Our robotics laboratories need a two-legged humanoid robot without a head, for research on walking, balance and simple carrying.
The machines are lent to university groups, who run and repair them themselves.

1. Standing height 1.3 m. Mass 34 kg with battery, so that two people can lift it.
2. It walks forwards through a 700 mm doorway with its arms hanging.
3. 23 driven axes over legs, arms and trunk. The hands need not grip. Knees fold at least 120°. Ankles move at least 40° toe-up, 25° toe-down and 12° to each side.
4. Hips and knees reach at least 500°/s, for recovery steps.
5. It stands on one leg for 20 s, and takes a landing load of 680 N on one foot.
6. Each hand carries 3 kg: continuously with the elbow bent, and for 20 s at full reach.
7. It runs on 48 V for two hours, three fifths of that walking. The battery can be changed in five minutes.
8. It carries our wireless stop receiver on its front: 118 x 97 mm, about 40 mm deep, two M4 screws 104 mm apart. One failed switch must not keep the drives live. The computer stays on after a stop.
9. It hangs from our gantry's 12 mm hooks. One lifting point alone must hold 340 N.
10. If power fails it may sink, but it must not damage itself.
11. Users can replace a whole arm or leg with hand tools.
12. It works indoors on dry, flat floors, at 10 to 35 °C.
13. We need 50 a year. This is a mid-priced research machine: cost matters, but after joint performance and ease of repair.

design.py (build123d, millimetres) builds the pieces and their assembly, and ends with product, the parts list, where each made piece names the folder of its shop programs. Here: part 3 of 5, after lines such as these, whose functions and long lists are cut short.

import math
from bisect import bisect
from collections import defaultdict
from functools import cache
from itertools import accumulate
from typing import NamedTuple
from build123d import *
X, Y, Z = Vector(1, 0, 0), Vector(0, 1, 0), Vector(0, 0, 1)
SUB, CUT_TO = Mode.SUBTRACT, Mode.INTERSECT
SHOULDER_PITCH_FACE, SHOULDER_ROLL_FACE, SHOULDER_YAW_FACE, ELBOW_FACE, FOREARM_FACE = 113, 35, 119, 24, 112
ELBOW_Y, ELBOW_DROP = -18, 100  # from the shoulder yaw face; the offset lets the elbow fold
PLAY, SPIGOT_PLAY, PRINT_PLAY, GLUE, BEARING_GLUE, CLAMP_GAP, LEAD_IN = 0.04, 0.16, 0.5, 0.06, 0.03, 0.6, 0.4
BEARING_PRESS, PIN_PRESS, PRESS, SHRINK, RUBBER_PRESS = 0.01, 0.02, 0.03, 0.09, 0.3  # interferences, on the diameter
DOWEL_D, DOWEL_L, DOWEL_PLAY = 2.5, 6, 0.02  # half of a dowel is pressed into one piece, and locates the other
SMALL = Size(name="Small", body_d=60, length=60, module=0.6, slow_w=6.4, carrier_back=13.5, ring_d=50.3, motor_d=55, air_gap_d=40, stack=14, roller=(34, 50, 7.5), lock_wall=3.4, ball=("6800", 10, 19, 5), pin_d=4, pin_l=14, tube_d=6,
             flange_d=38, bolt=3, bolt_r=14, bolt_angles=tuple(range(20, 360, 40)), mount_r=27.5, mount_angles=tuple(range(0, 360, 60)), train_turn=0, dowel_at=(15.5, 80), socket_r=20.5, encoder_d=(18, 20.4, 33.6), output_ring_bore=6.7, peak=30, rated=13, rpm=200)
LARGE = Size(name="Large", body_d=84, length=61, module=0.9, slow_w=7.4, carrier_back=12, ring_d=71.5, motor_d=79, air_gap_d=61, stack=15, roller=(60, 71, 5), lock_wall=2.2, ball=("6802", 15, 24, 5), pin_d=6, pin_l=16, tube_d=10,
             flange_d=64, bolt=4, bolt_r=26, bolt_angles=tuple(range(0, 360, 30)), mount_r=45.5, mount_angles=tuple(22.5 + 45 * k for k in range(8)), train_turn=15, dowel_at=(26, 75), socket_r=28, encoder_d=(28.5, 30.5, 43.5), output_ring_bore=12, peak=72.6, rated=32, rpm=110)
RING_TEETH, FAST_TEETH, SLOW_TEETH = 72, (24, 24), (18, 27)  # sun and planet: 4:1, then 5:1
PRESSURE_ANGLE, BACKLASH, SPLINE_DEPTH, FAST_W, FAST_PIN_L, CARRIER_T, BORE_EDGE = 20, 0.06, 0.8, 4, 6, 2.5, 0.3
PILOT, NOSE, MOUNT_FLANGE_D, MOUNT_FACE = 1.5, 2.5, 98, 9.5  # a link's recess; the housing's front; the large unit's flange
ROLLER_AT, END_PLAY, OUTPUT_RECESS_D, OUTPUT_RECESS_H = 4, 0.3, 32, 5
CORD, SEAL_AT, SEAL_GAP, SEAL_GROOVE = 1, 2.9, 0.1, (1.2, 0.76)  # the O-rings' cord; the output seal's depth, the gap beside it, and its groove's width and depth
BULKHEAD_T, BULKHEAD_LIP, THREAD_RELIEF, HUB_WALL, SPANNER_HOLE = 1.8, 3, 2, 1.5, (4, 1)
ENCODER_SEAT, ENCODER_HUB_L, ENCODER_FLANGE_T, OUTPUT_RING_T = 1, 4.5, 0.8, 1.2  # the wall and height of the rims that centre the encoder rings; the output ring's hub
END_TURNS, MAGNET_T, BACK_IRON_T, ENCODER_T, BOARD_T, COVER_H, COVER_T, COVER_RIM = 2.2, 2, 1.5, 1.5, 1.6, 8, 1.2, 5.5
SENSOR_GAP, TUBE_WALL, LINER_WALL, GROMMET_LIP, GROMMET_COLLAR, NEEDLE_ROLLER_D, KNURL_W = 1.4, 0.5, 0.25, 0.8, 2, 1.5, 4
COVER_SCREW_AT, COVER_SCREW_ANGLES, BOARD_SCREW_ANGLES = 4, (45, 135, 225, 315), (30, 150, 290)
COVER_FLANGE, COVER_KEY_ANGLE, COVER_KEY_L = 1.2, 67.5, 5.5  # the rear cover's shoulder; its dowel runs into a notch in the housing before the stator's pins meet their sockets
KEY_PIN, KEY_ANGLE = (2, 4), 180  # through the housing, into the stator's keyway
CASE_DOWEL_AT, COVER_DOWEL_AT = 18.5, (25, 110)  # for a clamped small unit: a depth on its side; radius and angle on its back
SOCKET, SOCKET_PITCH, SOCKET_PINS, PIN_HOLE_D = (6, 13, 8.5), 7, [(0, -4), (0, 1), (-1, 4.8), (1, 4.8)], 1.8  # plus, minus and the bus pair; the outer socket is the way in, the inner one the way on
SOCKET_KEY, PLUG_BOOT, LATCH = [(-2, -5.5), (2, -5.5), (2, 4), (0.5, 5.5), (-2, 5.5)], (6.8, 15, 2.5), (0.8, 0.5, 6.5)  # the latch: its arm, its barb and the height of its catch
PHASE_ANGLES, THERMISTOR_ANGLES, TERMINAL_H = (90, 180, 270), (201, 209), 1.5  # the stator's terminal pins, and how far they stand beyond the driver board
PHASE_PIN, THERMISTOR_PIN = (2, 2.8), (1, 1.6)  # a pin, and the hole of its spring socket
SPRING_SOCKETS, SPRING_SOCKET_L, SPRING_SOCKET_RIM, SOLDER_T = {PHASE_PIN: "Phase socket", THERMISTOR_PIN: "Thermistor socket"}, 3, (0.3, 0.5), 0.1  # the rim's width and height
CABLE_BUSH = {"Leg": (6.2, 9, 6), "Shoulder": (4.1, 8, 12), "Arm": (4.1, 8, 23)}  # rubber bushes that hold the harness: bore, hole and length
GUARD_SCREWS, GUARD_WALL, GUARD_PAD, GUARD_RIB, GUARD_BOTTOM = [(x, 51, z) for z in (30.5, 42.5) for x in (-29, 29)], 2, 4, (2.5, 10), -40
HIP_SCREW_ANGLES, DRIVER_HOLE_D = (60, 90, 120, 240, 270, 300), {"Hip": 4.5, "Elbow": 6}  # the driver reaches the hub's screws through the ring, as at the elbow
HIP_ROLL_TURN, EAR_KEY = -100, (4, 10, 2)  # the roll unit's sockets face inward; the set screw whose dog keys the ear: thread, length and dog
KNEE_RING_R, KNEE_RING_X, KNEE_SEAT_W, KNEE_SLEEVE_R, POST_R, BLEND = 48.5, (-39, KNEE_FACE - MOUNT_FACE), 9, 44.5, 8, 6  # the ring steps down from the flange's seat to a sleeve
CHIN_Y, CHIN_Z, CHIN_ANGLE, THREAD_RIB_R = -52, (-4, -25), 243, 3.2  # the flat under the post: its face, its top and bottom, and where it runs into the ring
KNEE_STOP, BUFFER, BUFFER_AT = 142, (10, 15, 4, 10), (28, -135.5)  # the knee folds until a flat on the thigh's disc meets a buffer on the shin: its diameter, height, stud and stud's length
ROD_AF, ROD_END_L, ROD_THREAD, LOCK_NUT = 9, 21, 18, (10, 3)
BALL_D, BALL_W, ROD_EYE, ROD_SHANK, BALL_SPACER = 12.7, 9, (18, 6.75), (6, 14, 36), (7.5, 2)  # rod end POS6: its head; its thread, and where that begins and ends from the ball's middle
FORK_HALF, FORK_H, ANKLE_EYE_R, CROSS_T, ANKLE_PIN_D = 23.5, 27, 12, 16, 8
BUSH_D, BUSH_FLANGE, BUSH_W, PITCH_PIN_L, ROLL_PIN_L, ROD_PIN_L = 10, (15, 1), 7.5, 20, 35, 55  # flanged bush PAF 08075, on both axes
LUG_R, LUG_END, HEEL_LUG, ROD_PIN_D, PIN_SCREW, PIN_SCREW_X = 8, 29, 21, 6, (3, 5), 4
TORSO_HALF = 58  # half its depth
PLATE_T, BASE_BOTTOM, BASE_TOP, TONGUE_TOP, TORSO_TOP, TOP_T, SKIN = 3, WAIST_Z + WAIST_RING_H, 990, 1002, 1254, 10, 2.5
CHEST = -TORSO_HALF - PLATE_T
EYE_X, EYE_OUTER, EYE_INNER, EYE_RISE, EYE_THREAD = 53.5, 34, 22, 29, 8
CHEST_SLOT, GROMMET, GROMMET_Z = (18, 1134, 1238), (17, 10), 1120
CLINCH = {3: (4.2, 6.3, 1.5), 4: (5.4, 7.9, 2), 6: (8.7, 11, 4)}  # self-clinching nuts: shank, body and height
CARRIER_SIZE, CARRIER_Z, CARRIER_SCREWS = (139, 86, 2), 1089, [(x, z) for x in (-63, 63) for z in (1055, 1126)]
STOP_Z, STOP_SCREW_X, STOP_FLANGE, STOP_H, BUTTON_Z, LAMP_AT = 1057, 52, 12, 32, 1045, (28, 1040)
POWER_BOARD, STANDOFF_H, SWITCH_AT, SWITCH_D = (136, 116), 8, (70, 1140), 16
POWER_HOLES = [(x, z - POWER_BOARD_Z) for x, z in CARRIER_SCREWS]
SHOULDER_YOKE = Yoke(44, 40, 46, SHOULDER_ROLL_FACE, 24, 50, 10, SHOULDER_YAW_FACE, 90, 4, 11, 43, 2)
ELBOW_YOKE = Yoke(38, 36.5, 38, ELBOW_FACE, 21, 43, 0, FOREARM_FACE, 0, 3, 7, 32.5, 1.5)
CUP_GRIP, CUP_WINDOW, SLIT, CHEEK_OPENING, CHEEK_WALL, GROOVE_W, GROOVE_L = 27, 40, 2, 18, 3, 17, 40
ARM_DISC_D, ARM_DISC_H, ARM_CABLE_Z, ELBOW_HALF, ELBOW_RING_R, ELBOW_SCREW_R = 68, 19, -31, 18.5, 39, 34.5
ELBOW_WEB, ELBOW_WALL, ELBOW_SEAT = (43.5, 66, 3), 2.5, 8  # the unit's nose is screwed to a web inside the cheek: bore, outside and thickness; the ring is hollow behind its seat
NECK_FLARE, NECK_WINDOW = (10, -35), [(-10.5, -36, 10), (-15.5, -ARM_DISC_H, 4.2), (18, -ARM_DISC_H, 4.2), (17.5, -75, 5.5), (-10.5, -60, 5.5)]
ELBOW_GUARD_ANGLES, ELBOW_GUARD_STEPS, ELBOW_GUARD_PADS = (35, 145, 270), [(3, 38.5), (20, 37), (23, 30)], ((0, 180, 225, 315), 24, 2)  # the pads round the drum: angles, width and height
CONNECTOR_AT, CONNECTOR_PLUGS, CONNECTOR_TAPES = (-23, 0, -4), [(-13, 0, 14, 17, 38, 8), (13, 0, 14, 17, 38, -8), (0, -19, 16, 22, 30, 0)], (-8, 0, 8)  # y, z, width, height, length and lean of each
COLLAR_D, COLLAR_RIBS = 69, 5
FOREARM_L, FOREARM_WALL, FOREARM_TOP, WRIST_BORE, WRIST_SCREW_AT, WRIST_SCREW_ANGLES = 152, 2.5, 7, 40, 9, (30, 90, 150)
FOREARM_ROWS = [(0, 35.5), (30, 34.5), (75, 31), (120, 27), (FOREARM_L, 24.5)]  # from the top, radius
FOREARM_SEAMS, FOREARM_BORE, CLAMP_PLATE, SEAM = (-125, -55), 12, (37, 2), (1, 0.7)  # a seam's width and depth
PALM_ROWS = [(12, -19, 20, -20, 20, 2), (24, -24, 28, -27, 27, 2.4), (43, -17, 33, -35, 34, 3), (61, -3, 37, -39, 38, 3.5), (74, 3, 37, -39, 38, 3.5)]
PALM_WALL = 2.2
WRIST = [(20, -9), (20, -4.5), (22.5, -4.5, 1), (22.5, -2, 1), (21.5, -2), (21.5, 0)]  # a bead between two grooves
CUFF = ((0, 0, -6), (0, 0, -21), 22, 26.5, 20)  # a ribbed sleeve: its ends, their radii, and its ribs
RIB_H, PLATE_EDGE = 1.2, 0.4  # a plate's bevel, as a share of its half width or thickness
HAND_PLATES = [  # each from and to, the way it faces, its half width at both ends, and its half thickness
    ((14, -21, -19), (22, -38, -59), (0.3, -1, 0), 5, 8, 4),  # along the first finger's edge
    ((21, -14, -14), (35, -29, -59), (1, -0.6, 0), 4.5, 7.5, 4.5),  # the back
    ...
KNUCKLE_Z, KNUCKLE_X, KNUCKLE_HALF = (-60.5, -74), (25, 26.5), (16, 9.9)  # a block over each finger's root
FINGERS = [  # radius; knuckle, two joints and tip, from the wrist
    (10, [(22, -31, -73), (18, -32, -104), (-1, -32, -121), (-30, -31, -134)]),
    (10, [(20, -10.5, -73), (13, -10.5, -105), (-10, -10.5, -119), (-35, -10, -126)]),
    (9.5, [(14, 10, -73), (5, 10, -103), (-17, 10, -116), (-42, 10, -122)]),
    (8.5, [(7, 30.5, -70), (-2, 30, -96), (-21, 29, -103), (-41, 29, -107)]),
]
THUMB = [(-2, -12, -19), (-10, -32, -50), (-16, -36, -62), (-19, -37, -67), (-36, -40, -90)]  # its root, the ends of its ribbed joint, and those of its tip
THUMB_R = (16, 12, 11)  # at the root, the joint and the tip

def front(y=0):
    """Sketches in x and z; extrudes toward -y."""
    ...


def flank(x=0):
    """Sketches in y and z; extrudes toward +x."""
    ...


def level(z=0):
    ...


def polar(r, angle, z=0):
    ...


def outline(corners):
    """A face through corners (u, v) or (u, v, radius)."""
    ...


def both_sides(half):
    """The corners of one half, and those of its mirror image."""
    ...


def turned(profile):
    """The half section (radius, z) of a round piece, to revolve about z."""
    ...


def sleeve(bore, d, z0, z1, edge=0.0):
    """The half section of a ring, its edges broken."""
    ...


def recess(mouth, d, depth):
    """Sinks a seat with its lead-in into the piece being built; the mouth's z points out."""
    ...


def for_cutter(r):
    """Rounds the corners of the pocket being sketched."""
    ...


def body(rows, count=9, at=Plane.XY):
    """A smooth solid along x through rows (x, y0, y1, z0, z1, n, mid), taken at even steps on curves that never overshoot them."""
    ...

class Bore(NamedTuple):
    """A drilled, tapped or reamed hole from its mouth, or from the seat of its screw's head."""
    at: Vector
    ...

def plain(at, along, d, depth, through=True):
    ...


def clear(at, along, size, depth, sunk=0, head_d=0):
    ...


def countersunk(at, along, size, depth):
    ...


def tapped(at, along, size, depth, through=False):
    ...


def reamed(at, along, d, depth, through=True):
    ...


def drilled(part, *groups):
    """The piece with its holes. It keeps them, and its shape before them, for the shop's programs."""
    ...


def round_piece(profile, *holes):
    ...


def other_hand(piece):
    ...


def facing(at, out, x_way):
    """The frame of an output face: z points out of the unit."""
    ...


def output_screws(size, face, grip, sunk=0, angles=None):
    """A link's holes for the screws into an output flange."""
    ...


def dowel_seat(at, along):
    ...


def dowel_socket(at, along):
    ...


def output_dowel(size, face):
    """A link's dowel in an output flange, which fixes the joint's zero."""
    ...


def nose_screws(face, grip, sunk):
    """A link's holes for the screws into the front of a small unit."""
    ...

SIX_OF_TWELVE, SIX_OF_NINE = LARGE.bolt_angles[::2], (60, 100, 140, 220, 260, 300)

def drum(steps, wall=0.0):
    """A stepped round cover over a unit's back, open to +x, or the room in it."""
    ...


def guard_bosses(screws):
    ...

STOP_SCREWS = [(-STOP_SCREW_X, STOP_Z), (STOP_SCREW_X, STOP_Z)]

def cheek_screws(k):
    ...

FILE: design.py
def cup_seat(k):
    return SMALL.length - k.next_face


def yoke_dowels(k):
    """One in the cheek, and one in the cup's floor for the next unit's rear cover."""
    return [*output_dowel(SMALL, facing((0, -k.face, 0), -Y, -Z)), dowel_seat(polar(COVER_DOWEL_AT[0], COVER_DOWEL_AT[1] - 90, cup_seat(k)), Z)]


def cup_screws(k):
    """Two screws across the slit, and their threads beyond it."""
    out, way, bottom = polar((k.cup_r + SMALL.body_d / 2) / 2, k.slit), polar(1, k.slit + 90), cup_seat(k) - CUP_GRIP
    spots = [out + Z * (bottom + z) for z in (7, 20)]
    return [clear(p - way * k.screw_seat, way, k.screw, k.screw_seat - SLIT / 2, sunk=16) for p in spots], [tapped(p + way * SLIT / 2, way, k.screw, 2.5 * k.screw - 0.5) for p in spots]


def yoke(k):
    seat, inner, rise = cup_seat(k), k.face - PILOT, 60 * math.tan(math.radians(k.top_slope))
    with BuildPart() as part:
        with BuildSketch(front()), Locations(Rot(Z=90)):
            Circle(k.disc_r)
        extrude(amount=60, both=True)
        with BuildSketch(), Locations(Rot(Z=90)):
            Circle(k.cup_r)
        extrude(amount=seat - CUP_GRIP)
        fillet(part.edges(Select.NEW), BLEND)
        split(bisect_by=front(-k.outer), keep=Keep.BOTTOM)
        if k.outer >= k.cup_r + BLEND:
            revolve(outline([(k.disc_r - k.bevel, -k.outer), (k.disc_r + k.bevel, -k.outer), (k.disc_r + k.bevel, 2 * k.bevel - k.outer)]), Axis.Y, mode=SUB)
        else:
            chamfer(part.faces().sort_by(Axis.Y)[0].edges(), k.bevel)
        with BuildSketch(front(-k.rim)):
            add(outline([(-60, -k.top - rise), (60, rise - k.top), (60, 60), (-60, 60)]))
        extrude(amount=-90, mode=SUB)
        # the cheek is hollow but for its rim and its seat
        for y, d in ((inner, 2 * (k.disc_r - CHEEK_WALL)), (k.outer, CHEEK_OPENING)):
            with BuildSketch(front(-k.rim)):
                Circle(d / 2)
            extrude(amount=y - k.rim, mode=SUB)
        with BuildSketch(front(-inner)):
            Circle(k.disc_r - CHEEK_WALL)
            Circle(SMALL.flange_d / 2 + 2, mode=SUB)
        extrude(amount=k.pocket - inner, mode=SUB)
        recess(facing((0, -inner, 0), Y, X), SMALL.flange_d + PLAY, PILOT)
        for y, reach in ((k.pocket, GROOVE_L), (inner, k.top - 2)):  # the cable's way
            with BuildSketch(front(-k.rim)), Locations((0, (GROOVE_W / 2 - 2 - reach) / 2)):
                SlotOverall(reach + GROOVE_W / 2 - 2, GROOVE_W, rotation=90)
            extrude(amount=y - k.rim, mode=SUB)
        recess(facing((0, 0, seat - CUP_GRIP), -Z, X), SMALL.body_d, CUP_GRIP)
        with BuildSketch(level(seat)):
            RectangleRounded(CUP_WINDOW, 2 * k.rim - 2, 12)
            with Locations((0, -SMALL.body_d / 4)):
                SlotOverall(SMALL.body_d / 2 - 1, GROOVE_W, rotation=90)
        extrude(amount=-seat - k.top + 8, mode=SUB)
        with BuildSketch(level(seat - CUP_GRIP)), Locations(polar(k.cup_r / 2 + 5, k.slit)):
            Rectangle(k.cup_r, SLIT, rotation=k.slit)
        extrude(amount=CUP_GRIP - seat - k.top + 1, mode=SUB)
    return drilled(part, cheek_screws(k), *cup_screws(k), yoke_dowels(k))


@cache
def make_left_shoulder_yoke():
    return yoke(SHOULDER_YOKE)


def make_right_shoulder_yoke():
    return other_hand(make_left_shoulder_yoke())


@cache
def make_left_elbow_yoke():
    return yoke(ELBOW_YOKE)


def make_right_elbow_yoke():
    return other_hand(make_left_elbow_yoke())


arm_face = facing((0, 0, 0), -Z, -Y)
upper_arm_screws = output_screws(SMALL, arm_face, ARM_DISC_H, angles=SIX_OF_NINE)
elbow_face = facing((ELBOW_FACE, ELBOW_Y, -ELBOW_DROP), X, -Z)
elbow_nose_screws = [countersunk(hole.at, hole.along, 3, hole.depth) for hole in nose_screws(elbow_face, ELBOW_WEB[2], 0)]
elbow_guard_spots = [Vector(0, p.X, p.Y) for p in (polar(ELBOW_SCREW_R, a) for a in ELBOW_GUARD_ANGLES)]


@cache
def make_left_upper_arm():
    """From the shoulder yaw face."""
    r, back, neck, nose = ARM_DISC_D / 2, ELBOW_Y + ELBOW_RING_R, ELBOW_Y + 4, elbow_face.offset(-NOSE)
    flare, guard_spots = neck - NECK_FLARE[0], [p + Vector(-ELBOW_HALF, ELBOW_Y, -ELBOW_DROP) for p in elbow_guard_spots]
    with BuildPart() as part:
        with BuildSketch(flank()) as side:
            with Locations((ELBOW_Y, -ELBOW_DROP)):
                Circle(ELBOW_RING_R)
            add(outline([(neck, -ELBOW_DROP), (back, -ELBOW_DROP), (back, -ARM_DISC_H, 6.5), (back + 6.5, -ARM_DISC_H), (back + 6.5, -5), (flare - 4, -5), (flare - 4, -ARM_DISC_H), (flare, -ARM_DISC_H, 6.5), (neck, NECK_FLARE[1], 10)]))
            fillet([v for v in side.vertices() if abs(v.X - neck) < 0.01 and v.Y < -50], 8)
            add(outline(NECK_WINDOW), mode=SUB)
        extrude(amount=ELBOW_HALF, both=True)
        with BuildSketch(nose.offset(ELBOW_WEB[2])):
            Circle(ELBOW_WEB[1] / 2)
        extrude(amount=-ELBOW_SEAT)
        with BuildSketch(flank(nose.origin.X - ELBOW_SEAT)):
            with Locations((ELBOW_Y, -ELBOW_DROP)):
                Circle(ELBOW_RING_R - ELBOW_WALL)
            with Locations(*[(p.Y, p.Z) for p in guard_spots]):
                Circle(THREAD_RIB_R, mode=SUB)
            for_cutter(6.5)
        extrude(amount=-2 * ELBOW_HALF, mode=SUB)
        for d, depth in ((SMALL.body_d + PLAY, -ELBOW_SEAT), (ELBOW_WEB[0], ELBOW_WEB[2])):
            with BuildSketch(nose):
                Circle(d / 2)
            extrude(amount=depth, mode=SUB)
        with BuildSketch(level(PILOT)):
            Circle(r)
        extrude(amount=-ARM_DISC_H - PILOT)
        recess(level(PILOT), SMALL.flange_d + PLAY, PILOT)
        with BuildSketch(level(PILOT)):
            Circle(r - 2)
            Circle(SMALL.flange_d / 2 + 2, mode=SUB)
        extrude(amount=4 - ARM_DISC_H - PILOT, mode=SUB)
    screw_holes = [plain((h.at.X, h.at.Y, 0), -Z, h.d, ARM_DISC_H) for h in upper_arm_screws]
    driver_holes = [plain((h.at.X, h.at.Y, -ELBOW_DROP - (half := math.sqrt(ELBOW_RING_R ** 2 - (h.at.Y - ELBOW_Y - 3) ** 2))), Z, DRIVER_HOLE_D["Elbow"], half + ELBOW_RING_R + 2) for h in upper_arm_screws]
    return drilled(part, screw_holes, driver_holes, output_dowel(SMALL, arm_face), elbow_nose_screws, [plain((0, 0, 0), -Z, CABLE_BUSH["Arm"][1], -ARM_CABLE_Z)], [tapped(p, X, 3, 6.5) for p in guard_spots])


def make_right_upper_arm():
    return other_hand(make_left_upper_arm())


elbow_guard_screws = [clear(p - X * ELBOW_GUARD_STEPS[1][0], X, 3, ELBOW_GUARD_STEPS[1][0]) for p in elbow_guard_spots]


@cache
def make_elbow_guard():
    """A stepped drum round the elbow unit's back, with bumper pads; the plugs and their wires stand out through its face."""
    (foot, _), (shoulder, r), (face, _) = ELBOW_GUARD_STEPS
    angles, width, height = ELBOW_GUARD_PADS
    with BuildPart() as part:
        add(drum(ELBOW_GUARD_STEPS))
        for angle in angles:
            out = Y.rotate(Axis.X, angle)
            with BuildSketch(facing(out * (r - 3) - X * (foot + shoulder) / 2, out, X)):
                RectangleRounded(shoulder - foot - 3, width, 3)
            extrude(amount=3 + height, taper=15)
        add(drum(ELBOW_GUARD_STEPS[1:], GUARD_WALL), mode=SUB)
        add(guard_bosses(elbow_guard_screws))
        with BuildSketch(flank()), Locations((0, SMALL.socket_r / 2)):
            RectangleRounded(PLUG_BOOT[1] - 5, SMALL.socket_r + 10, 4)
        extrude(amount=-face, mode=SUB)
    return drilled(part, elbow_guard_screws)


@cache
def make_line_connector():
    """The plug pairs at which the forearm's harness parts, taped into one bundle. It lies on x = 0."""
    with BuildPart() as part:
        for y, z, width, height, length, lean in CONNECTOR_PLUGS:
            middle = Pos(-height / 2, y, z) * Rot(X=lean)
            box = Solid.make_box(height, width, length, Plane((-height / 2, -width / 2, -length / 2)))
            add(middle * box.fillet(4, box.edges()))
            for k, along in enumerate(CONNECTOR_TAPES):
                with BuildSketch(Plane(middle * Pos(-0.7, 0, along * length / CONNECTOR_PLUGS[0][4]) * Rot(X=8 * (-1) ** k))):
                    RectangleRounded(height + 0.4, width + 2, 4.6)
                extrude(amount=length / 16, both=True)
    return drilled(part)


@cache
def make_collar():
    """The ribbed sleeve round the free half of a yaw or forearm unit; z = 0 is the output face."""
    r, bore, z0, z1 = COLLAR_D / 2, SMALL.body_d / 2 + 0.15, CUP_GRIP - SMALL.length, -NOSE
    step = (z1 - z0) / COLLAR_RIBS
    ribs = [c for k in range(COLLAR_RIBS) for c in ((r - 1.2, z0 + k * step), (r, z0 + k * step + 1), (r, z0 + (k + 1) * step - 1))]
    return round_piece([(bore, z0), *ribs, (r - 1.2, z1), (bore, z1)])


forearm_screws = output_screws(SMALL, arm_face, FOREARM_TOP, angles=SIX_OF_NINE)
forearm_dowel = [seat._replace(d=DOWEL_D + 0.1, kind="drill") for seat in output_dowel(SMALL, arm_face)]
wrist_screws = [Bore(polar(FOREARM_ROWS[-1][1] - 1.5, a, WRIST_SCREW_AT - FOREARM_L), polar(-1, a), 3.2, 4, head_d=6.4, head_h=4) for a in WRIST_SCREW_ANGLES]

@cache
def make_forearm():
    """From the forearm roll face."""
    outer, pilot = [(r, -z) for z, r in FOREARM_ROWS], (SMALL.flange_d + PRINT_PLAY) / 2
    with BuildPart() as part:
        with BuildSketch(Plane.XZ):
            with BuildLine():
                Spline(*outer)
                Polyline(outer[-1], (WRIST_BORE / 2, -FOREARM_L), (WRIST_BORE / 2, 20 - FOREARM_L), *[(r - FOREARM_WALL, z) for r, z in outer[-2:0:-1]], (outer[0][0] - 5, -FOREARM_TOP), (FOREARM_BORE / 2, -FOREARM_TOP), (FOREARM_BORE / 2, 0),
                         (pilot, 0), (pilot, PILOT), (outer[0][0] - 1, PILOT), outer[0])
            make_face()
        revolve(axis=Axis.Z)
        for angle in FOREARM_SEAMS:
            with BuildSketch(Plane((0, 0, 0), x_dir=polar(1, angle), z_dir=polar(1, angle - 90))):
                with BuildLine():
                    Spline(*[(r - SEAM[1], z) for r, z in outer])
                    Polyline((outer[-1][0] - SEAM[1], -FOREARM_L), (40, -FOREARM_L), (40, 0), (outer[0][0] - SEAM[1], 0))
                make_face()
            extrude(amount=SEAM[0] / 2, both=True, mode=SUB)
        r, z = outer[2]
        revolve(turned(sleeve(2 * (r - SEAM[1]) + 0.4, 80, z, z + SEAM[0])), Axis.Z, mode=SUB)
    return drilled(part, forearm_screws, forearm_dowel, wrist_screws)


clamp_plate_screws = output_screws(SMALL, facing((0, 0, -FOREARM_TOP), -Z, -Y), CLAMP_PLATE[1], angles=SIX_OF_NINE)


@cache
def make_clamp_plate():
    """Spreads the screws' force on the forearm's nylon"""
    with BuildPart() as part:
        with BuildSketch(level(-FOREARM_TOP)):
            Circle(CLAMP_PLATE[0] / 2)
            Circle(FOREARM_BORE / 2, mode=SUB)
        extrude(amount=-CLAMP_PLATE[1])
    return drilled(part, clamp_plate_screws)


def palm(inset=0.0, rows=PALM_ROWS):
    return body([(z, inset - x1, -x0 - inset, y0 + inset, y1 - inset, n) for z, x0, x1, y0, y1, n in rows], 5, Plane((0, 0, 0), x_dir=-Z, z_dir=Y))


def lofted_bar(a, b, out, sections):
    """A solid from a to b through sections (share of the way, corners); their u points toward out."""
    a, run, out = Vector(a), Vector(b) - Vector(a), Vector(out)
    start = facing(a, run, run.cross(out).cross(run))
    return Solid.make_loft([(start.offset(t * run.length) * outline(corners)).outer_wire() for t, corners in sections], True)


def bevelled(u, v, scale=1.0):
    """A rectangle of these half sizes, with its corners cut off."""
    cut = PLATE_EDGE * min(u, v)
    return [(scale * p, scale * q) for p, q in both_sides([(u - cut, -v), (u, cut - v), (u, v - cut), (u - cut, v)])]


def raised_plate(a, b, out, first, last, half):
    """A raised plate, bevelled all round."""
    edge = 1.5 / math.dist(a, b)
    return lofted_bar(a, b, out, [(0, bevelled(half - 1, first - 1)), (edge, bevelled(half, first)), (1 - edge, bevelled(half, last)), (1, bevelled(half - 1, last - 1))])


def ribbed(a, b, r0, r1, ribs):
    """A sleeve with ribs along it."""
    def corners(r):
        return [tuple(polar(r - sunk * RIB_H, (k + share) * 360 / ribs))[:2] for k in range(ribs) for share, sunk in ((-0.3, 0), (0.3, 0), (0.5, 1))]
    return lofted_bar(a, b, X, [(0, corners(r0)), (1, corners(r1))])


def spindle(a, b, profile):
    """A round piece from a to b; its half section is in (radius, share of the way, rounding)."""
    a, run = Vector(a), Vector(b) - Vector(a)
    return Solid.revolve(Plane(a, z_dir=run) * turned([(r, t * run.length, *rest) for r, t, *rest in profile]), 360, Axis(a, run))


def finger(r, joints):
    """A ribbed first bone, a hinge, a plated second bone, another hinge and a tapering tip."""
    root, first, second, tip = (Vector(p) for p in joints)
    run = second - first
    hinges = [spindle(p - Y * half, p + Y * half, [(0, 0), (d - 1, 0), (d, 0.06), (d, 0.94), (d - 1, 1), (0, 1)]) for p, d, half in ((first, 0.86 * r, 0.7 * r), (second, 0.7 * r, 0.62 * r))]
    taper = [(t, bevelled(0.8 * r, 0.78 * r, scale)) for t, scale in ((0.02, 0.88), (0.08, 1), (0.7, 0.8), (0.92, 0.62), (1, 0.3))]
    with BuildPart() as part:
        add(raised_plate(*[(x, root.Y, z) for x, z in zip(KNUCKLE_X, KNUCKLE_Z)], X, KNUCKLE_HALF[1], KNUCKLE_HALF[1], KNUCKLE_HALF[0]))
        add(ribbed(root + Z * 3, first + (root - first) * 0.1, 0.93 * r, 0.97 * r, 8))
        add([raised_plate(first, second, Y, 0.92 * r, 0.8 * r, 0.83 * r), raised_plate(first - run * 0.14, second - run * 0.1, Y, 0.48 * r, 0.38 * r, 0.96 * r), lofted_bar(second, tip, Y, taper), *hinges])
    return part.part


def thumb():
    """A faceted root, a ribbed joint and a round tip."""
    (root, first, second, neck, tip), (root_r, joint_r, tip_r) = (Vector(p) for p in THUMB), THUMB_R
    with BuildPart() as part:
        add(lofted_bar(root, first, X, [(0, bevelled(root_r, root_r, 0.7)), (0.3, bevelled(root_r, root_r)), (1, bevelled(joint_r, joint_r))]))
        add(spindle(first, neck, [(0, -0.2), (joint_r - 4, -0.2), (joint_r - 4, 1.2), (0, 1.2)]))
        add(ribbed(first + (second - first) * 0.2, second, joint_r, joint_r - 1, 12))
        add(spindle(neck, tip, [(0, -0.1), (tip_r - 2.5, -0.1), (tip_r + 1, 0.4, 25), (tip_r - 3, 1, 9), (0, 1)]))
    return part.part


@cache
def make_left_hand():
    """From the wrist; the palm faces -x."""
    stem = (WRIST_BORE - PRINT_PLAY) / 2
    with BuildPart() as part:
        add(palm())
        add([raised_plate(*row) for row in HAND_PLATES])
        add(thumb())
        add(ribbed(*CUFF))
        revolve(turned([(0, WRIST[0][1]), *WRIST, (stem, 0), (stem, 15), (stem - 1.5, 17), (0, 17)]), Axis.Z)
        add([finger(*row) for row in FINGERS])
        add([palm(1.4 * PALM_WALL, [*PALM_ROWS[:-1], (PALM_ROWS[-1][0] - 6, *PALM_ROWS[-1][1:])]), Solid.make_cylinder(11, 32, level(-15))], mode=SUB)
    return drilled(part, [plain(polar(WRIST_BORE / 2, a, WRIST_SCREW_AT), polar(-1, a), 2.3, 10) for a in WRIST_SCREW_ANGLES])


def make_right_hand():
    return other_hand(make_left_hand())


# ---- Actuator pieces, in the frame of the output face
class Stack(NamedTuple):
    """Where things lie along a unit's axis: the z of each one's front face."""
    slow: float
    carrier: float
    fast: float
    bulkhead: float
    bearings: float
    iron: float
    encoders: float
    board: float
    cover: float


def stack(s):
    slow = -s.carrier_back - END_PLAY
    carrier = slow - s.slow_w - END_PLAY
    fast = carrier - CARRIER_T - END_PLAY
    bulkhead = fast - FAST_W - END_PLAY
    board = COVER_H + BOARD_T - s.length
    encoders = board + SENSOR_GAP + ENCODER_T
    return Stack(slow, carrier, fast, bulkhead, bulkhead - 0.8, encoders + 1.5 + s.stack, encoders, board, COVER_H - s.length)


def tooth_flank(module, teeth, low, high, thicker):
    """Radius and half angle at the foot, middle and top of an involute flank."""
    pitch, angle = module * teeth / 2, math.radians(PRESSURE_ANGLE)
    base = pitch * math.cos(angle)
    half = (math.pi * module / 2 + thicker) / (2 * pitch) + math.tan(angle) - angle
    foot, top = max(pitch - low * module, base), pitch + high * module
    return [(r, math.degrees(half - math.tan(a := math.acos(base / r)) + a)) for r in (foot, (foot + top) / 2, top)]


def gear(module, teeth, low=1.25, high=1.0, thicker=-BACKLASH / 2):
    """A toothed outline with a tooth on +x; low and high are in modules."""
    flank_spots, root, step, edges = tooth_flank(module, teeth, low, high, thicker), module * (teeth / 2 - low), 360 / teeth, []
    (foot, foot_half), (top, top_half) = flank_spots[0], flank_spots[-1]
    for a in (k * step for k in range(teeth)):
        for way in (-1, 1):
            edges.append(Edge.make_three_point_arc(*[polar(r, a + way * half) for r, half in flank_spots]))
            if foot > root + 1e-6:
                edges.append(Edge.make_line(polar(root, a + way * foot_half), polar(foot, a + way * foot_half)))
        edges.append(Edge.make_line(polar(top, a - top_half), polar(top, a + top_half)))
        edges.append(Edge.make_line(polar(root, a + foot_half), polar(root, a + step - foot_half)))
    face = Face(Wire(edges))
    return face if face.normal_at().Z > 0 else -face


def ring_teeth(s):
    return gear(s.module, RING_TEETH, 0.9, 1.25, BACKLASH / 2)


def spline_bore(s):
    return gear(s.module, SLOW_TEETH[0], SPLINE_DEPTH, 1.05, -BACKLASH / 6)


def planet_r(s, teeth):
    return s.module * sum(teeth) / 2


def cover_screws(s):
    return [countersunk(polar(s.body_d / 2 - 0.25, a, COVER_SCREW_AT - s.length), polar(-1, a), 3, (s.body_d - s.motor_d) / 2) for a in COVER_SCREW_ANGLES]


def board_spots(s):
    return [polar(s.motor_d / 2 - 3.2, a) for a in BOARD_SCREW_ANGLES]


def terminal_r(s):
    return s.motor_d / 2 - 4.9


def terminals(s):
    """The stator's three phase pins and the thermistor's two: place, diameter and hole."""
    return [(polar(terminal_r(s), a), *pin) for angles, pin in ((PHASE_ANGLES, PHASE_PIN), (THERMISTOR_ANGLES, THERMISTOR_PIN)) for a in angles]


def socket_spots(s):
    return [s.socket_r, s.socket_r - SOCKET_PITCH]


flange_screws = [clear(polar(LARGE.mount_r, a, 3.7 - MOUNT_FACE), -Z, 3, 3.7, sunk=3.4, head_d=9) for a in LARGE.mount_angles]


def bulkhead_d(s):
    return s.motor_d - 2


def gear_seat_end(s):
    """Where the housing's seat for the ring gear ends, and the relief of its thread begins."""
    return stack(s).bulkhead + BULKHEAD_LIP + THREAD_RELIEF


def housing_thread(s):
    return stack(s).iron, gear_seat_end(s) - THREAD_RELIEF + END_PLAY


def key_hole(s):
    return reamed(polar(s.body_d / 2, KEY_ANGLE, stack(s).iron - s.stack / 2), polar(-1, KEY_ANGLE), KEY_PIN[0] - PIN_PRESS, (s.body_d - s.motor_d) / 2 + 0.1)


def housing_profile(s, thread_bore=None):
    """The output seal runs in its lip. The ring gear bears on the bearing, short of the step; the stator stops on the shoulder behind the bulkhead's thread, and the cover in the counterbore."""
    r, z, seat, ring, motor, nut = s.body_d / 2, stack(s), (s.roller[1] + PLAY / 2) / 2, s.ring_d / 2, s.motor_d / 2, bulkhead_d(s) / 2
    lip, step, end, crest = s.flange_d / 2 + SEAL_GAP, 0.15 - ROLLER_AT - s.roller[2], gear_seat_end(s), (thread_bore or bulkhead_d(s)) / 2
    nose = [(r - 0.5, -NOSE), (r, -NOSE - 0.5)] if s is SMALL else [(MOUNT_FLANGE_D / 2 - 0.5, -NOSE), (MOUNT_FLANGE_D / 2, -NOSE - 0.5), (MOUNT_FLANGE_D / 2, -MOUNT_FACE), (r, -MOUNT_FACE)]
    top, bottom = -MOUNT_FACE - 1.5, 2.5 - CASE_DOWEL_AT if s is SMALL else end + 1.5
    waist = [(r, top), (ring + 1.6, top), (ring + 1.6, bottom), (r, bottom)]
    thread = [(crest, z.iron), (crest, housing_thread(s)[1]), (nut, housing_thread(s)[1])] if thread_bore else [(nut, z.iron)]
    shoulder = COVER_FLANGE - s.length
    mouth = [(motor + COVER_FLANGE, -s.length), (motor + COVER_FLANGE, shoulder), (motor + LEAD_IN, shoulder), (motor, shoulder + LEAD_IN)]
    return [(lip, -NOSE), *nose, *waist, (r, LEAD_IN - s.length), (r - LEAD_IN, -s.length), *mouth, (motor, z.iron), *thread, (nut, end), (ring + 0.3, end), (ring, end + 0.3),
            (ring, step), (seat, step + 0.3), (seat, -ROLLER_AT), (seat - 2, -ROLLER_AT), (seat - 2, END_PLAY - ROLLER_AT), (lip + 0.3, END_PLAY - ROLLER_AT), (lip, END_PLAY - ROLLER_AT + 0.3)]


@cache
def make_housing(s):
    mounting = flange_screws if s is LARGE else [*[tapped(polar(s.mount_r, a, -NOSE), -Z, 3, 6.5) for a in s.mount_angles], dowel_socket((s.body_d / 2, 0, -CASE_DOWEL_AT), -X)]
    with BuildPart() as part:
        revolve(turned(housing_profile(s)), Axis.Z)
        with BuildSketch(level(-s.length)), Locations(polar(s.motor_d / 2, COVER_KEY_ANGLE)):
            Rectangle(s.body_d - s.motor_d + 2, DOWEL_D + GLUE, rotation=COVER_KEY_ANGLE)
        extrude(amount=COVER_KEY_L, mode=SUB)
    return drilled(part, mounting, cover_screws(s), [key_hole(s)])


def thread_depth(s):
    return s.bolt + 4.2


def output_profile(s):
    """The cable tube's seat is bored with the bearing's, and ends at a shoulder."""
    r, seat, tube, back, stop = s.flange_d / 2, s.roller[0] / 2, s.tube_d / 2, -s.carrier_back, tube_ends(s)[1]
    bore, recess_r = tube - TUBE_WALL, OUTPUT_RECESS_D / 2
    middle = [(bore, 0)] if s is SMALL else [(bore, -OUTPUT_RECESS_H), (recess_r, -OUTPUT_RECESS_H), (recess_r, -LEAD_IN), (recess_r + LEAD_IN, 0)]
    (near, far), root = (way * SEAL_GROOVE[0] / 2 - SEAL_AT for way in (1, -1)), r - SEAL_GROOVE[1]
    return [*middle, (r - LEAD_IN, 0), (r, -LEAD_IN), (r, near), (root, near), (root, far), (r, far), (r, -ROLLER_AT), (seat, -ROLLER_AT), (seat, back + LEAD_IN), (seat - LEAD_IN, back), (tube + LEAD_IN, back), (tube, back + LEAD_IN), (tube, stop), (bore, stop)]


def pin_spots(s, teeth):
    return [polar(planet_r(s, teeth), s.train_turn + 120 * k) for k in range(3)]


@cache
def make_output_carrier(s):
    pin_seats = [reamed(p - Z * s.carrier_back, Z, s.pin_d - PIN_PRESS, s.pin_l - s.slow_w - END_PLAY, False) for p in pin_spots(s, SLOW_TEETH)]
    sockets = [dowel_socket(polar(s.dowel_at[0], way * s.dowel_at[1]), -Z) for way in (1, -1)]
    return round_piece(output_profile(s), [tapped(polar(s.bolt_r, a), -Z, s.bolt, thread_depth(s)) for a in s.bolt_angles], pin_seats, sockets)


def lock_thread(s):
    return -s.carrier_back, -ROLLER_AT - s.roller[2]


def lock_ring_profile(s, bore):
    return sleeve(bore, s.roller[0] + 2 * s.lock_wall, *lock_thread(s))


@cache
def make_lock_ring(s):
    """A ring nut that clamps the crossed-roller bearing on the output carrier; two holes take a spanner, in the small one's face and in the large one's rim."""
    (back, top), r = lock_thread(s), s.roller[0] / 2 + s.lock_wall
    holes = [plain(polar(r - 1.6, a, back), Z, 1.5, top - back) if s is SMALL else plain(polar(r, a, (back + top) / 2), polar(-1, a), 1.5, s.lock_wall + 0.6) for a in (90, 270)]
    return round_piece(lock_ring_profile(s, s.roller[0]), holes)


def ring_spigot_d(s):
    return min(s.ring_d - 1, bulkhead_d(s) - 5.5)


def ring_profile(s, bore):
    """The housing is shrunk on to its land, whose rear end is knurled. The bulkhead, centred on its spigot, drives its nose against the crossed-roller bearing."""
    r, top, bottom, nose = (s.ring_d + SHRINK) / 2, -ROLLER_AT - s.roller[2], stack(s).bulkhead, s.module * (RING_TEETH / 2 + 1.25) + 0.2
    neck, step = (ring_spigot_d(s) - PLAY) / 2, -s.carrier_back - 0.2
    inside = [(bore / 2, top)] if s is SMALL else [(nose, top), (nose, step), (bore / 2, step)]
    return [(bore / 2, bottom), (neck - 0.3, bottom), (neck, bottom + 0.3), (neck, gear_seat_end(s)), (r, gear_seat_end(s)), (r, top - 0.3), (r - 0.3, top), *inside]


@cache
def make_ring_gear(s):
    with BuildPart() as part:
        revolve(turned(ring_profile(s, s.module * (RING_TEETH - 3))), Axis.Z)
        extrude(ring_teeth(s), -s.length, mode=SUB)
    return drilled(part)


def wheel_profile(bore, d, length):
    """A gear's blank, with a lead-in at each end of its bore; with d = 0, the bore itself."""
    r, e = bore / 2, BORE_EDGE
    return [(r + e, -length), (d / 2, -length), (d / 2, 0), (r + e, 0), (r, -e), (r, e - length)]


def spur(s, teeth, bore, length):
    with BuildPart() as part:
        with BuildSketch():
            add(gear(s.module, teeth))
        extrude(amount=-length)
        revolve(turned(wheel_profile(bore, 0, length)), Axis.Z, mode=SUB)
    return drilled(part)


def needles_d(s):
    return s.pin_d + 2 * NEEDLE_ROLLER_D


def planet_bore(s):
    """The needles' outer race, or the seat of a bush."""
    return needles_d(s) + 0.01


def sun_sizes(s):
    """Bore and length: it floats round the cable tube, and its teeth run on through the first carrier, as a spline."""
    return s.tube_d + 0.5, s.slow_w + END_PLAY + CARRIER_T


@cache
def make_fast_planet(s):
    return spur(s, FAST_TEETH[1], planet_bore(s), FAST_W)


@cache
def make_slow_planet(s):
    return spur(s, SLOW_TEETH[1], planet_bore(s), s.slow_w)


@cache
def make_slow_sun(s):
    return spur(s, SLOW_TEETH[0], *sun_sizes(s))


def first_carrier_d(s):
    return 2 * planet_r(s, FAST_TEETH) + s.pin_d + 4


@cache
def make_first_carrier(s):
    with BuildPart() as part:
        with BuildSketch():
            Circle(first_carrier_d(s) / 2)
            add(spline_bore(s), mode=SUB)
        extrude(amount=-CARRIER_T)
    return drilled(part, [reamed(polar(planet_r(s, FAST_TEETH), 120 * k), -Z, s.pin_d - PIN_PRESS, CARRIER_T) for k in range(3)])


def hub_front(s):
    return stack(s).bearings - 2 * s.ball[3] - 0.5


def encoder_hub_ends(s):
    back = stack(s).encoders - ENCODER_T
    return back, back + ENCODER_HUB_L


def shaft_end(s):
    return encoder_hub_ends(s)[1] + 0.5


def shaft_profile(s, sun_r):
    """The hub's seat is knurled."""
    z, bore, seat, hub = stack(s), s.tube_d / 2 + 0.3, (s.ball[1] + BEARING_PRESS) / 2, (s.ball[1] - 1 + PRESS) / 2
    return [(bore, z.fast), (sun_r, z.fast), (sun_r, z.fast - FAST_W), (seat + 1.2, z.fast - FAST_W), (seat + 1.2, z.bearings), (seat, z.bearings), (seat, hub_front(s)), (hub, hub_front(s)), (hub, shaft_end(s) + 0.3), (hub - 0.3, shaft_end(s)), (bore, shaft_end(s))]


@cache
def make_rotor_shaft(s):
    with BuildPart() as part:
        with BuildSketch(level(stack(s).fast)):
            add(gear(s.module, FAST_TEETH[0]))
            Circle(s.tube_d / 2 + 0.3, mode=SUB)
        extrude(amount=-FAST_W)
        revolve(turned(shaft_profile(s, s.ball[1] / 2 + 0.8)), Axis.Z)
    return drilled(part)


def bulkhead_thread(s):
    return stack(s).bulkhead - BULKHEAD_T, stack(s).bulkhead + BULKHEAD_LIP


def bulkhead_profile(s):
    z, r, seat, lip, (back, rim) = stack(s), bulkhead_d(s) / 2, (s.ball[2] + BEARING_GLUE) / 2, ring_spigot_d(s) / 2, bulkhead_thread(s)
    end = z.bearings - 2 * s.ball[3]
    return [(seat - 1.3, z.bulkhead), (lip, z.bulkhead), (lip, rim - 0.3), (lip + 0.3, rim), (r - 0.6, rim), (r, rim - 0.6), (r, back), (seat + 1.7, back), (seat + 1.7, end), (seat + 0.3, end), (seat, end + 0.3), (seat, z.bearings), (seat - 1.3, z.bearings)]


@cache
def make_bulkhead(s):
    """A ring nut that clamps the ring gear and the output bearing, carries the rotor, and keeps the grease from the motor; four blind holes take a pin spanner."""
    d, depth = SPANNER_HOLE
    with BuildPart() as part:
        revolve(turned(bulkhead_profile(s)), Axis.Z)
        with BuildSketch(level(bulkhead_thread(s)[0])), PolarLocations(s.module * RING_TEETH / 2 + 0.5, 4):
            Circle(d / 2)
        extrude(amount=depth, mode=SUB)
    return drilled(part)


def magnet_bore(s):
    return s.air_gap_d - 1 - 2 * (MAGNET_T + BACK_IRON_T)


def hub_profile(s):
    """A rim on its back centres the rotor's encoder ring; the recess within clears the output ring's hub."""
    z, r, bore = stack(s), (magnet_bore(s) - GLUE) / 2, (s.ball[1] - 1) / 2
    back, cup, seat, room = z.iron - s.stack, r - HUB_WALL, (s.encoder_d[2] + BEARING_GLUE) / 2, s.encoder_d[0] / 2
    wall, low, high = seat + ENCODER_SEAT, z.encoders - ENCODER_SEAT, z.encoders + ENCODER_SEAT
    flange = [(wall, back)] if wall > r + 1 else [(r + 1, back), (r + 1, z.encoders), (wall, z.encoders)]
    rim = [(wall, low), (seat + 0.3, low), (seat, low + 0.3), (seat, z.encoders)]
    return [(cup, z.iron), (r - 0.3, z.iron), (r, z.iron - 0.3), (r, back), *flange, *rim, (room, z.encoders), (room, high), (bore, high), (bore, hub_front(s)), (cup, hub_front(s))]


@cache
def make_rotor_hub(s):
    with BuildPart() as part:
        revolve(turned(hub_profile(s)), Axis.Z)
        with BuildSketch(level(stack(s).encoders + 2.5)):
            Circle((magnet_bore(s) - GLUE) / 2 - HUB_WALL)
            Circle(s.ball[1] / 2 + 2, mode=SUB)
        extrude(amount=s.stack, mode=SUB)
    return drilled(part)


def output_ring_seat(s):
    return encoder_hub_ends(s)[0] + OUTPUT_RING_T


def tube_ends(s):
    """The small tube ends ahead of its hub's flange, which leaves the slim spigot a root."""
    return output_ring_seat(s) + ENCODER_FLANGE_T * (s is SMALL), -OUTPUT_RECESS_H * (s is LARGE) - 1


@cache
def make_cable_tube(s):
    return round_piece(sleeve(s.tube_d - 2 * TUBE_WALL, s.tube_d + PRESS, *tube_ends(s)))


def encoder_hub_profile(s):
    """It stops on the cable tube's end; the output ring lies on its flange, round its spigot."""
    (back, top), face, stop = encoder_hub_ends(s), output_ring_seat(s), tube_ends(s)[0]
    bore, seat, neck, flange = s.tube_d / 2 - TUBE_WALL, (s.tube_d + PRESS + BEARING_GLUE) / 2, (s.tube_d - BEARING_GLUE) / 2 + ENCODER_SEAT, s.encoder_d[0] / 2 - 1
    pilot = (s.output_ring_bore - BEARING_GLUE) / 2
    return [(bore, back), (pilot - 0.3, back), (pilot, back + 0.3), (pilot, face), (flange, face), (flange, face + ENCODER_FLANGE_T), (neck, face + ENCODER_FLANGE_T), (neck, top), (seat + 0.3, top), (seat, top - 0.3), (seat, stop), (bore, stop)]


@cache
def make_encoder_hub(s):
    return round_piece(encoder_hub_profile(s))


def make_liner(s):
    """An insulating sleeve through the cable tube and the board; it runs greased in the grommet, and so shuts the unit's inside off from the cable's way."""
    d = s.tube_d - 2 * TUBE_WALL - GLUE
    return make_ring(d - 2 * LINER_WALL, d, 0.2 - s.length, tube_ends(s)[1] + 1.2)


def cover_profile(s):
    r, top, hole = (s.motor_d - PLAY) / 2, stack(s).cover, s.tube_d / 2 + 1
    groove = [(r, top - 2.1), (r - 0.8, top - 2.1), (r - 0.8, top - 0.7), (r, top - 0.7)]
    flange, shoulder = (s.motor_d - SPIGOT_PLAY) / 2 + COVER_FLANGE, COVER_FLANGE - s.length
    return [(hole, -s.length), (flange, -s.length), (flange, shoulder), (r, shoulder), *groove, (r, top), (r - COVER_RIM, top), (r - COVER_RIM, COVER_T - s.length), (hole, COVER_T - s.length)]


def cover_key(s):
    """The seat of the dowel that clocks the cover; the dowel ends just under the housing's skin."""
    r = (s.motor_d - PLAY) / 2
    return reamed(polar(r, COVER_KEY_ANGLE, COVER_SCREW_AT - s.length), polar(-1, COVER_KEY_ANGLE), DOWEL_D - PIN_PRESS, DOWEL_L + r + 0.2 - s.body_d / 2, False)


@cache
def make_rear_cover(s):
    """The driver board lies on its rim, which takes the transistors' heat."""
    top = stack(s).cover
    with BuildPart() as part:
        revolve(turned(cover_profile(s)), Axis.Z)
        with BuildSketch(level(-s.length)), Locations((s.socket_r - SOCKET_PITCH / 2, 0)):
            RectangleRounded(SOCKET[0] + SOCKET_PITCH + 0.6, SOCKET[1] + 0.6, 2.2)
        extrude(amount=COVER_H, mode=SUB)
        with BuildSketch(level(top)):  # room for the stator's pins
            with Locations(*[polar(terminal_r(s), a) for a in PHASE_ANGLES]):
                Circle(3)
            SlotArc(Edge.make_circle(terminal_r(s), Plane.XY, *THERMISTOR_ANGLES), 5)
        extrude(amount=-TERMINAL_H - 1, mode=SUB)
    # threadlocker seals the four radial threads; those of the board are blind
    radial = [tapped(polar((s.motor_d - PLAY) / 2, a, COVER_SCREW_AT - s.length), polar(-1, a), 3, COVER_RIM, True) for a in COVER_SCREW_ANGLES]
    sockets = [dowel_socket(polar(COVER_DOWEL_AT[0], way * COVER_DOWEL_AT[1], -s.length), Z) for way in (1, -1) if s is SMALL]
    return drilled(part, radial, [tapped(p + Z * top, -Z, 2.5, COVER_H - 2.5) for p in board_spots(s)], sockets, [cover_key(s)])


def board_d(s):
    return s.motor_d - 0.8


@cache
def make_driver_board(s):
    """Its underside faces the encoder rings. Spring sockets in it take the stator's pins as the cover goes in."""
    with BuildPart() as part:
        with BuildSketch():
            Circle(board_d(s) / 2)
            Circle(s.tube_d / 2, mode=SUB)
            with Locations(*[(p.X, -p.Y) for p in board_spots(s)]):
                Circle(1.35, mode=SUB)
            with Locations(*[(r + x, y) for r in socket_spots(s) for x, y in SOCKET_PINS[:2]]):
                Circle(PIN_HOLE_D / 2, mode=SUB)
            for p, _, hole in terminals(s):
                with Locations((p.X, -p.Y)):
                    Circle(hole / 2, mode=SUB)
        extrude(amount=BOARD_T)
    return part.part.solid()


@cache
def make_power_board():
    """Fuses, contactor, transistor switch, precharge, supervisor, brake chopper and converter"""
    with BuildPart() as part:
        with BuildSketch():
            RectangleRounded(*POWER_BOARD, 3)
            with Locations(*POWER_HOLES):
                Circle(1.6, mode=SUB)
        extrude(amount=BOARD_T)
    return part.part.solid()


# ---- Bought pieces
@cache
def make_ring(bore, d, z0, z1, edge=0.0):
    return round_piece(sleeve(bore, d, z0, z1, edge))


@cache
def make_stator(s):
    """With a keyway, and terminal pins on its potted end turns."""
    z, r, bore, t = stack(s), (s.motor_d - GLUE) / 2, s.air_gap_d / 2, END_TURNS
    top, back = z.iron, z.iron - s.stack
    with BuildPart() as part:
        revolve(turned([(bore, top), (bore + 1, top), (bore + 1, top + t, 1), (r - t, top + t, 1), (r - t, top), (r, top), (r, back), (r - t, back), (r - t, back - t, 1), (bore + 1, back - t, 1), (bore + 1, back), (bore, back)]), Axis.Z)
        with BuildSketch(level(top)), Locations(polar(r, KEY_ANGLE)):
            Rectangle(KEY_PIN[1], KEY_PIN[0] + GLUE, rotation=KEY_ANGLE)
        extrude(amount=-s.stack, mode=SUB)
        for p, d, _ in terminals(s):
            revolve(Pos(p) * turned([(0, back), (d / 2, back), (d / 2, z.cover - TERMINAL_H + d / 2), (d / 5, z.cover - TERMINAL_H), (0, z.cover - TERMINAL_H)]), Axis(p, Z))
    return drilled(part)


def make_magnet_ring(s):
    """The magnets on their steel back iron."""
    return make_ring(magnet_bore(s), s.air_gap_d - 1, stack(s).iron - s.stack, stack(s).iron)


def make_rotor_encoder_ring(s):
    return make_ring(*s.encoder_d[1:], stack(s).encoders - ENCODER_T, stack(s).encoders)


def make_output_encoder_ring(s):
    return make_ring(s.output_ring_bore, s.encoder_d[0], encoder_hub_ends(s)[0], output_ring_seat(s))


def make_race(bore, d, width, outer, split_at=None):
    """One ring of a rolling bearing, on z = 0; the balls or rollers between the two are left out"""
    middle = split_at or bore + 3.15
    return make_ring(middle + 0.25, d, 0, width, 0.2) if outer else make_ring(bore, middle - 0.25, 0, width, 0.2)


def make_roller_race(s, outer):
    return make_race(*s.roller, outer, sum(s.roller[:2]) / 2)


def make_needle_cage(s):
    """Needles in their cage, drawn as one ring"""
    return make_ring(s.pin_d + 0.02, needles_d(s), -s.slow_w - 0.1, 0.1, 0.2)


def make_planet_bush(s):
    return make_ring(s.pin_d + 0.03, planet_bore(s) + PIN_PRESS, -FAST_W, 0, 0.2)


def make_pin(d, length):
    return make_ring(0, d, 0, length, 0.3)


def make_flanged_bush():
    """z = 0 is the underside of its flange."""
    bore, r, (flange, t) = ANKLE_PIN_D / 2 + 0.01, (BUSH_D + PRESS) / 2, BUSH_FLANGE
    return round_piece([(bore, -t), (flange / 2, -t), (flange / 2, 0), (r, 0), (r, BUSH_W - t - 0.5), (r - 0.2, BUSH_W - t), (bore, BUSH_W - t)])

def make_knee_buffer():
    d, height, stud, length = BUFFER
    return round_piece([(0, -length), (stud / 2, -length), (stud / 2, 0), (d / 2, 0), (d / 2, height, 0.5), (0, height)])


def make_ear_key():
    """z = 0 is the shoulder behind its dog."""
    d, length, dog = EAR_KEY
    with BuildPart() as part:
        revolve(turned([(0, -dog), (DOWEL_D / 2, -dog), (DOWEL_D / 2, 0), (d / 2, 0), (d / 2, length - dog), (0, length - dog)]), Axis.Z)
        with BuildSketch(level(length - dog)):
            RegularPolygon(d / 4, 6, major_radius=False)
        extrude(amount=-2.5, mode=SUB)
    return part.part.solid()


def make_set_screw():
    """z = 0 is its top."""
    d, length = PIN_SCREW
    with BuildPart() as part:
        revolve(turned([(0, -length), (0.38 * d, -length), (d / 2, 0.12 * d - length), (d / 2, 0), (0, 0)]), Axis.Z)
        with BuildSketch():
            RegularPolygon(d / 4, 6, major_radius=False)
        extrude(amount=-2, mode=SUB)
    return part.part.solid()


def make_cable_bush(limb):
    """z = 0 is its outer end."""
    bore, hole, length = CABLE_BUSH[limb]
    return make_ring(bore, hole + RUBBER_PRESS, -length, 0, 0.3)


def make_clinch_nut(size):
    shank, across_body, height = CLINCH[size]
    return round_piece([(size / 2, -0.9), (shank / 2, -0.9), (shank / 2, 0), (across_body / 2, 0), (across_body / 2, height), (size / 2, height)])


def make_chest_grommet():
    """Through the chest plate and the carrier plate."""
    (width, height), grip = GROMMET, PLATE_T + CARRIER_SIZE[2]
    with BuildPart() as part:
        for y, grow, length, mode in ((0, 0, grip, Mode.ADD), (1, 3, 1, Mode.ADD), (-grip, 3, 1, Mode.ADD), (1, -2, grip + 2, SUB)):
            with BuildSketch(front(y - TORSO_HALF)), Locations((0, GROMMET_Z)):
                SlotOverall(width + grow, height + grow)
            extrude(amount=length, mode=mode)
    return part.part.solid()


@cache
def make_o_ring(d):
    """In a bore of d."""
    with BuildPart() as part:
        Torus((d - CORD) / 2, CORD / 2)
    return part.part.solid()


@cache
def make_grommet(s, grip):
    """In the middle of the rear cover; z = 0 is the cover's outside. Its collar grips the harness, so that no twist reaches the plug."""
    bore, neck, lip, collar = s.tube_d / 2 - TUBE_WALL, s.tube_d / 2 + 1, GROMMET_LIP, GROMMET_COLLAR
    return round_piece([(bore, 0), (grip / 2, 0), (grip / 2, -collar, 0.5), (neck, -collar), (neck + 1, -lip), (neck + 1, 0), (neck, 0), (neck, COVER_T), (neck + 0.6, COVER_T), (neck, COVER_T + lip), (bore, COVER_T + lip, 0.6)])


def make_spring_socket(pin, hole):
    """Soldered into the driver board, its mouth toward the stator. The fingers that grip the pin are drawn as a plain bore"""
    bore, r, (rim, rim_h) = pin / 2, (hole - GLUE) / 2, SPRING_SOCKET_RIM
    mouth = -SOLDER_T - rim_h
    return round_piece([(bore + rim, mouth), (r + rim, mouth), (r + rim, -SOLDER_T), (r, -SOLDER_T), (r, SPRING_SOCKET_L), (bore, SPRING_SOCKET_L), (bore, mouth + rim)])


@cache
def make_socket():
    with BuildPart() as part:
        with BuildSketch():
            RectangleRounded(*SOCKET[:2], 2)
        extrude(amount=SOCKET[2])
        with BuildSketch(level(2)):
            add(outline(SOCKET_KEY))
        extrude(amount=SOCKET[2], mode=SUB)
        with BuildSketch(level(LATCH[2])), Locations((0, SOCKET_KEY[0][1])):
            Rectangle(3, 3)
        extrude(amount=-2, mode=SUB)
    return part.part.solid()


@cache
def make_plug():
    """A shell into which the crimped contacts click once they are threaded. Its flange lies on the rear cover, over the gap round the socket; a thumb on its latch lets it go."""
    (arm, barb, catch), edge, top = LATCH, SOCKET_KEY[0][1], COVER_H + PLUG_BOOT[2]
    with BuildPart() as part:
        with BuildSketch(level(COVER_H)):
            RectangleRounded(*PLUG_BOOT[:2], 1.5)
        extrude(amount=PLUG_BOOT[2])
        with BuildSketch(level(COVER_H)):
            RectangleRounded(*SOCKET[:2], 2)
        extrude(amount=SOCKET[2] - COVER_H, mode=SUB)
        with BuildSketch(level(2)):
            add(outline(SOCKET_KEY))
        extrude(amount=SOCKET[2] - 2)
        with BuildSketch(flank()):
            add(outline([(edge - 3, 3), (edge + 2 * arm, 3), (edge + 2 * arm, top), (edge - 3, top)]))
        extrude(amount=1.6, both=True, mode=SUB)
        with BuildSketch(flank()):
            add(outline([(edge, 3), (edge + arm, 3), (edge + arm, top), (edge - 1.5, top), (edge - 1.5, top - 1.5), (edge, top - 1.5), (edge, catch), (edge - barb, catch), (edge, catch - 1.5)]))
        extrude(amount=1.2, both=True)
    return part.part.solid()


HEADS = {"ISO4762": {2.5: (4.5, 2.5, 2), 3: (5.5, 3, 2.5), 4: (7, 4, 3), 5: (8.5, 5, 4), 6: (10, 6, 5)}, "ISO7380": {2.5: (4.7, 1.4, 1.5), 3: (5.7, 1.65, 2), 4: (7.6, 2.2, 2.5), 5: (9.5, 2.75, 3)},
         "ISO10642": {3: (6.72, 1.86, 2), 4: (8.96, 2.48, 2.5)}, "TAPPING": {2.9: (5.6, 2.2, 2)}}


@cache
def make_screw(standard, d, length):
    across_head, h, key = HEADS[standard][d]
    r, top = across_head / 2, 0 if standard == "ISO10642" else h
    head = {"ISO4762": [(d / 2, 0), (r, 0), (r, 0.9 * h), (0.9 * r, h)], "ISO10642": [(d / 2, -h), (r, 0)]}.get(standard, [(d / 2, 0), (r, 0), (r, 0.2 * h), (0.8 * r, 0.65 * h), (0.42 * r, h)])
    with BuildPart() as part:
        revolve(turned([(0, -length), (0.38 * d, -length), (d / 2, 0.12 * d - length), *head, (0, top)]), Axis.Z)
        with BuildSketch(level(top)):
            RegularPolygon(key / 2, 6, major_radius=False)
        extrude(amount=-0.55 * h, mode=SUB)
    return part.part.solid()


@cache
def make_rod_end():
    """The eye lies about z; the shank points along +x."""
    with BuildPart() as part:
        Cylinder(ROD_EYE[0] / 2, ROD_EYE[1])
        with BuildSketch(flank()):
            Circle(ROD_SHANK[0] / 2)
        extrude(amount=ROD_SHANK[2])
        Sphere(BALL_D / 2 + 0.03, mode=SUB)
    return part.part.solid()


@cache
def make_rod_end_ball():
    with BuildPart() as part:
        Sphere(BALL_D / 2)
        Cylinder(BALL_D, BALL_W, mode=CUT_TO)
        Cylinder(ROD_PIN_D / 2, BALL_W, mode=SUB)
    return part.part.solid()


def hexagon_nut(key, bore, z0, z1):
    with BuildPart() as part:
        with BuildSketch(level(z0)):
            RegularPolygon(key / 2, 6, major_radius=False)
            Circle(bore / 2, mode=SUB)
        extrude(amount=z1 - z0)
    return part.part.solid()


def make_lock_nut():
    return hexagon_nut(LOCK_NUT[0], ROD_SHANK[0], 0, LOCK_NUT[1])


@cache
def make_lifting_eye():
    with BuildPart() as part:
        revolve(turned([(0, -TOP_T), (EYE_THREAD / 2, -TOP_T), (EYE_THREAD / 2, 0), (11, 0), (11, 6), (9, 8), (8, 16), (0, 16)]), Axis.Z)
        with Locations(Pos(0, 0, EYE_RISE) * Rot(90, 0, -90)):
            Torus((EYE_OUTER + EYE_INNER) / 4, (EYE_OUTER - EYE_INNER) / 4)
    return part.part.solid()


def make_standoff():
    return hexagon_nut(5.5, 3, 0, STANDOFF_H)


def chips(face, parts):
    """Parts with bevelled tops that stand on a face: (u, v, width, height, how far out)."""
    boxes = [(Solid.make_box(w, h, out, Plane((u - w / 2, v - h / 2, 0))), min(w, h, out) / 4) for u, v, w, h, out in parts]
    add([face * box.chamfer(edge, None, box.edges().group_by(Axis.Z)[-1]) for box, edge in boxes])


def on_chest(middle, y):
    return facing((middle[0], y, middle[1]), -Y, X)


def blocks(part_plane, *boxes):
    """Parts that stand on a face: (u, v, width, height, how far out)."""
    for u, v, w, h, out in boxes:
        add(Solid.make_box(w, h, out, Plane(part_plane.from_local_coords((u - w / 2, v - h / 2, 0)), x_dir=part_plane.x_dir, z_dir=part_plane.z_dir)))


STOP_FACE = CHEST - CARRIER_SIZE[2]
stop_screws = [clear((x, STOP_FACE - STOP_FLANGE, z), Y, 4, STOP_FLANGE) for x, z in STOP_SCREWS]


@cache
def make_stop_receiver():
    with BuildPart() as part:
        with BuildSketch(front(STOP_FACE)):
            add(outline(both_sides([(44, 1008, 10), (59, 1024, 14), (59, 1094, 6), (46, 1094), (46, 1100)])))
        extrude(amount=STOP_FLANGE)
        with BuildSketch(front(STOP_FACE)), Locations((0, STOP_Z)):
            RectangleRounded(94, 96, 13)
        extrude(amount=STOP_H - 2)
        fillet(part.faces().sort_by(Axis.Y)[0].edges(), 3)
        with BuildSketch(front(STOP_FACE - STOP_H + 2)), Locations((0, STOP_Z)):
            add(outline(both_sides([(19, -41, 3), (41, -21, 3), (41, 21, 3), (19, 41, 3)])))
        extrude(amount=2)
        with BuildSketch(front(STOP_FACE - STOP_H)):
            with Locations((0, BUTTON_Z)):
                Circle(16)
                add(outline(both_sides([(13, 11), (15.5, 26)])))  # the name plate, one with the button's guard
                Circle(11, mode=SUB)
            with Locations((0, BUTTON_Z - 20)):  # the pilot light
                Circle(1.5)
        extrude(amount=1.5)
        with BuildSketch(front(STOP_FACE - STOP_H)), Locations((0, STOP_Z)), GridLocations(74, 74, 2, 2):
            Circle(4.2)
        extrude(amount=-6, mode=SUB)
        with BuildSketch(front(STOP_FACE - STOP_H + 6)), Locations((0, STOP_Z)), GridLocations(74, 74, 2, 2):  # the heads of its lid's screws
            Circle(3)
            RegularPolygon(1.25, 6, major_radius=False, mode=SUB)
        extrude(amount=2)
    return drilled(part, stop_screws)


def make_button():
    return round_piece([(0, 0), (7.5, 0), (7.5, 5, 1.5), (0, 5)])


def make_lamp():
    return round_piece([(0, 0), (4.2, 0), (4.2, 2.5, 2), (0, 2.5)])
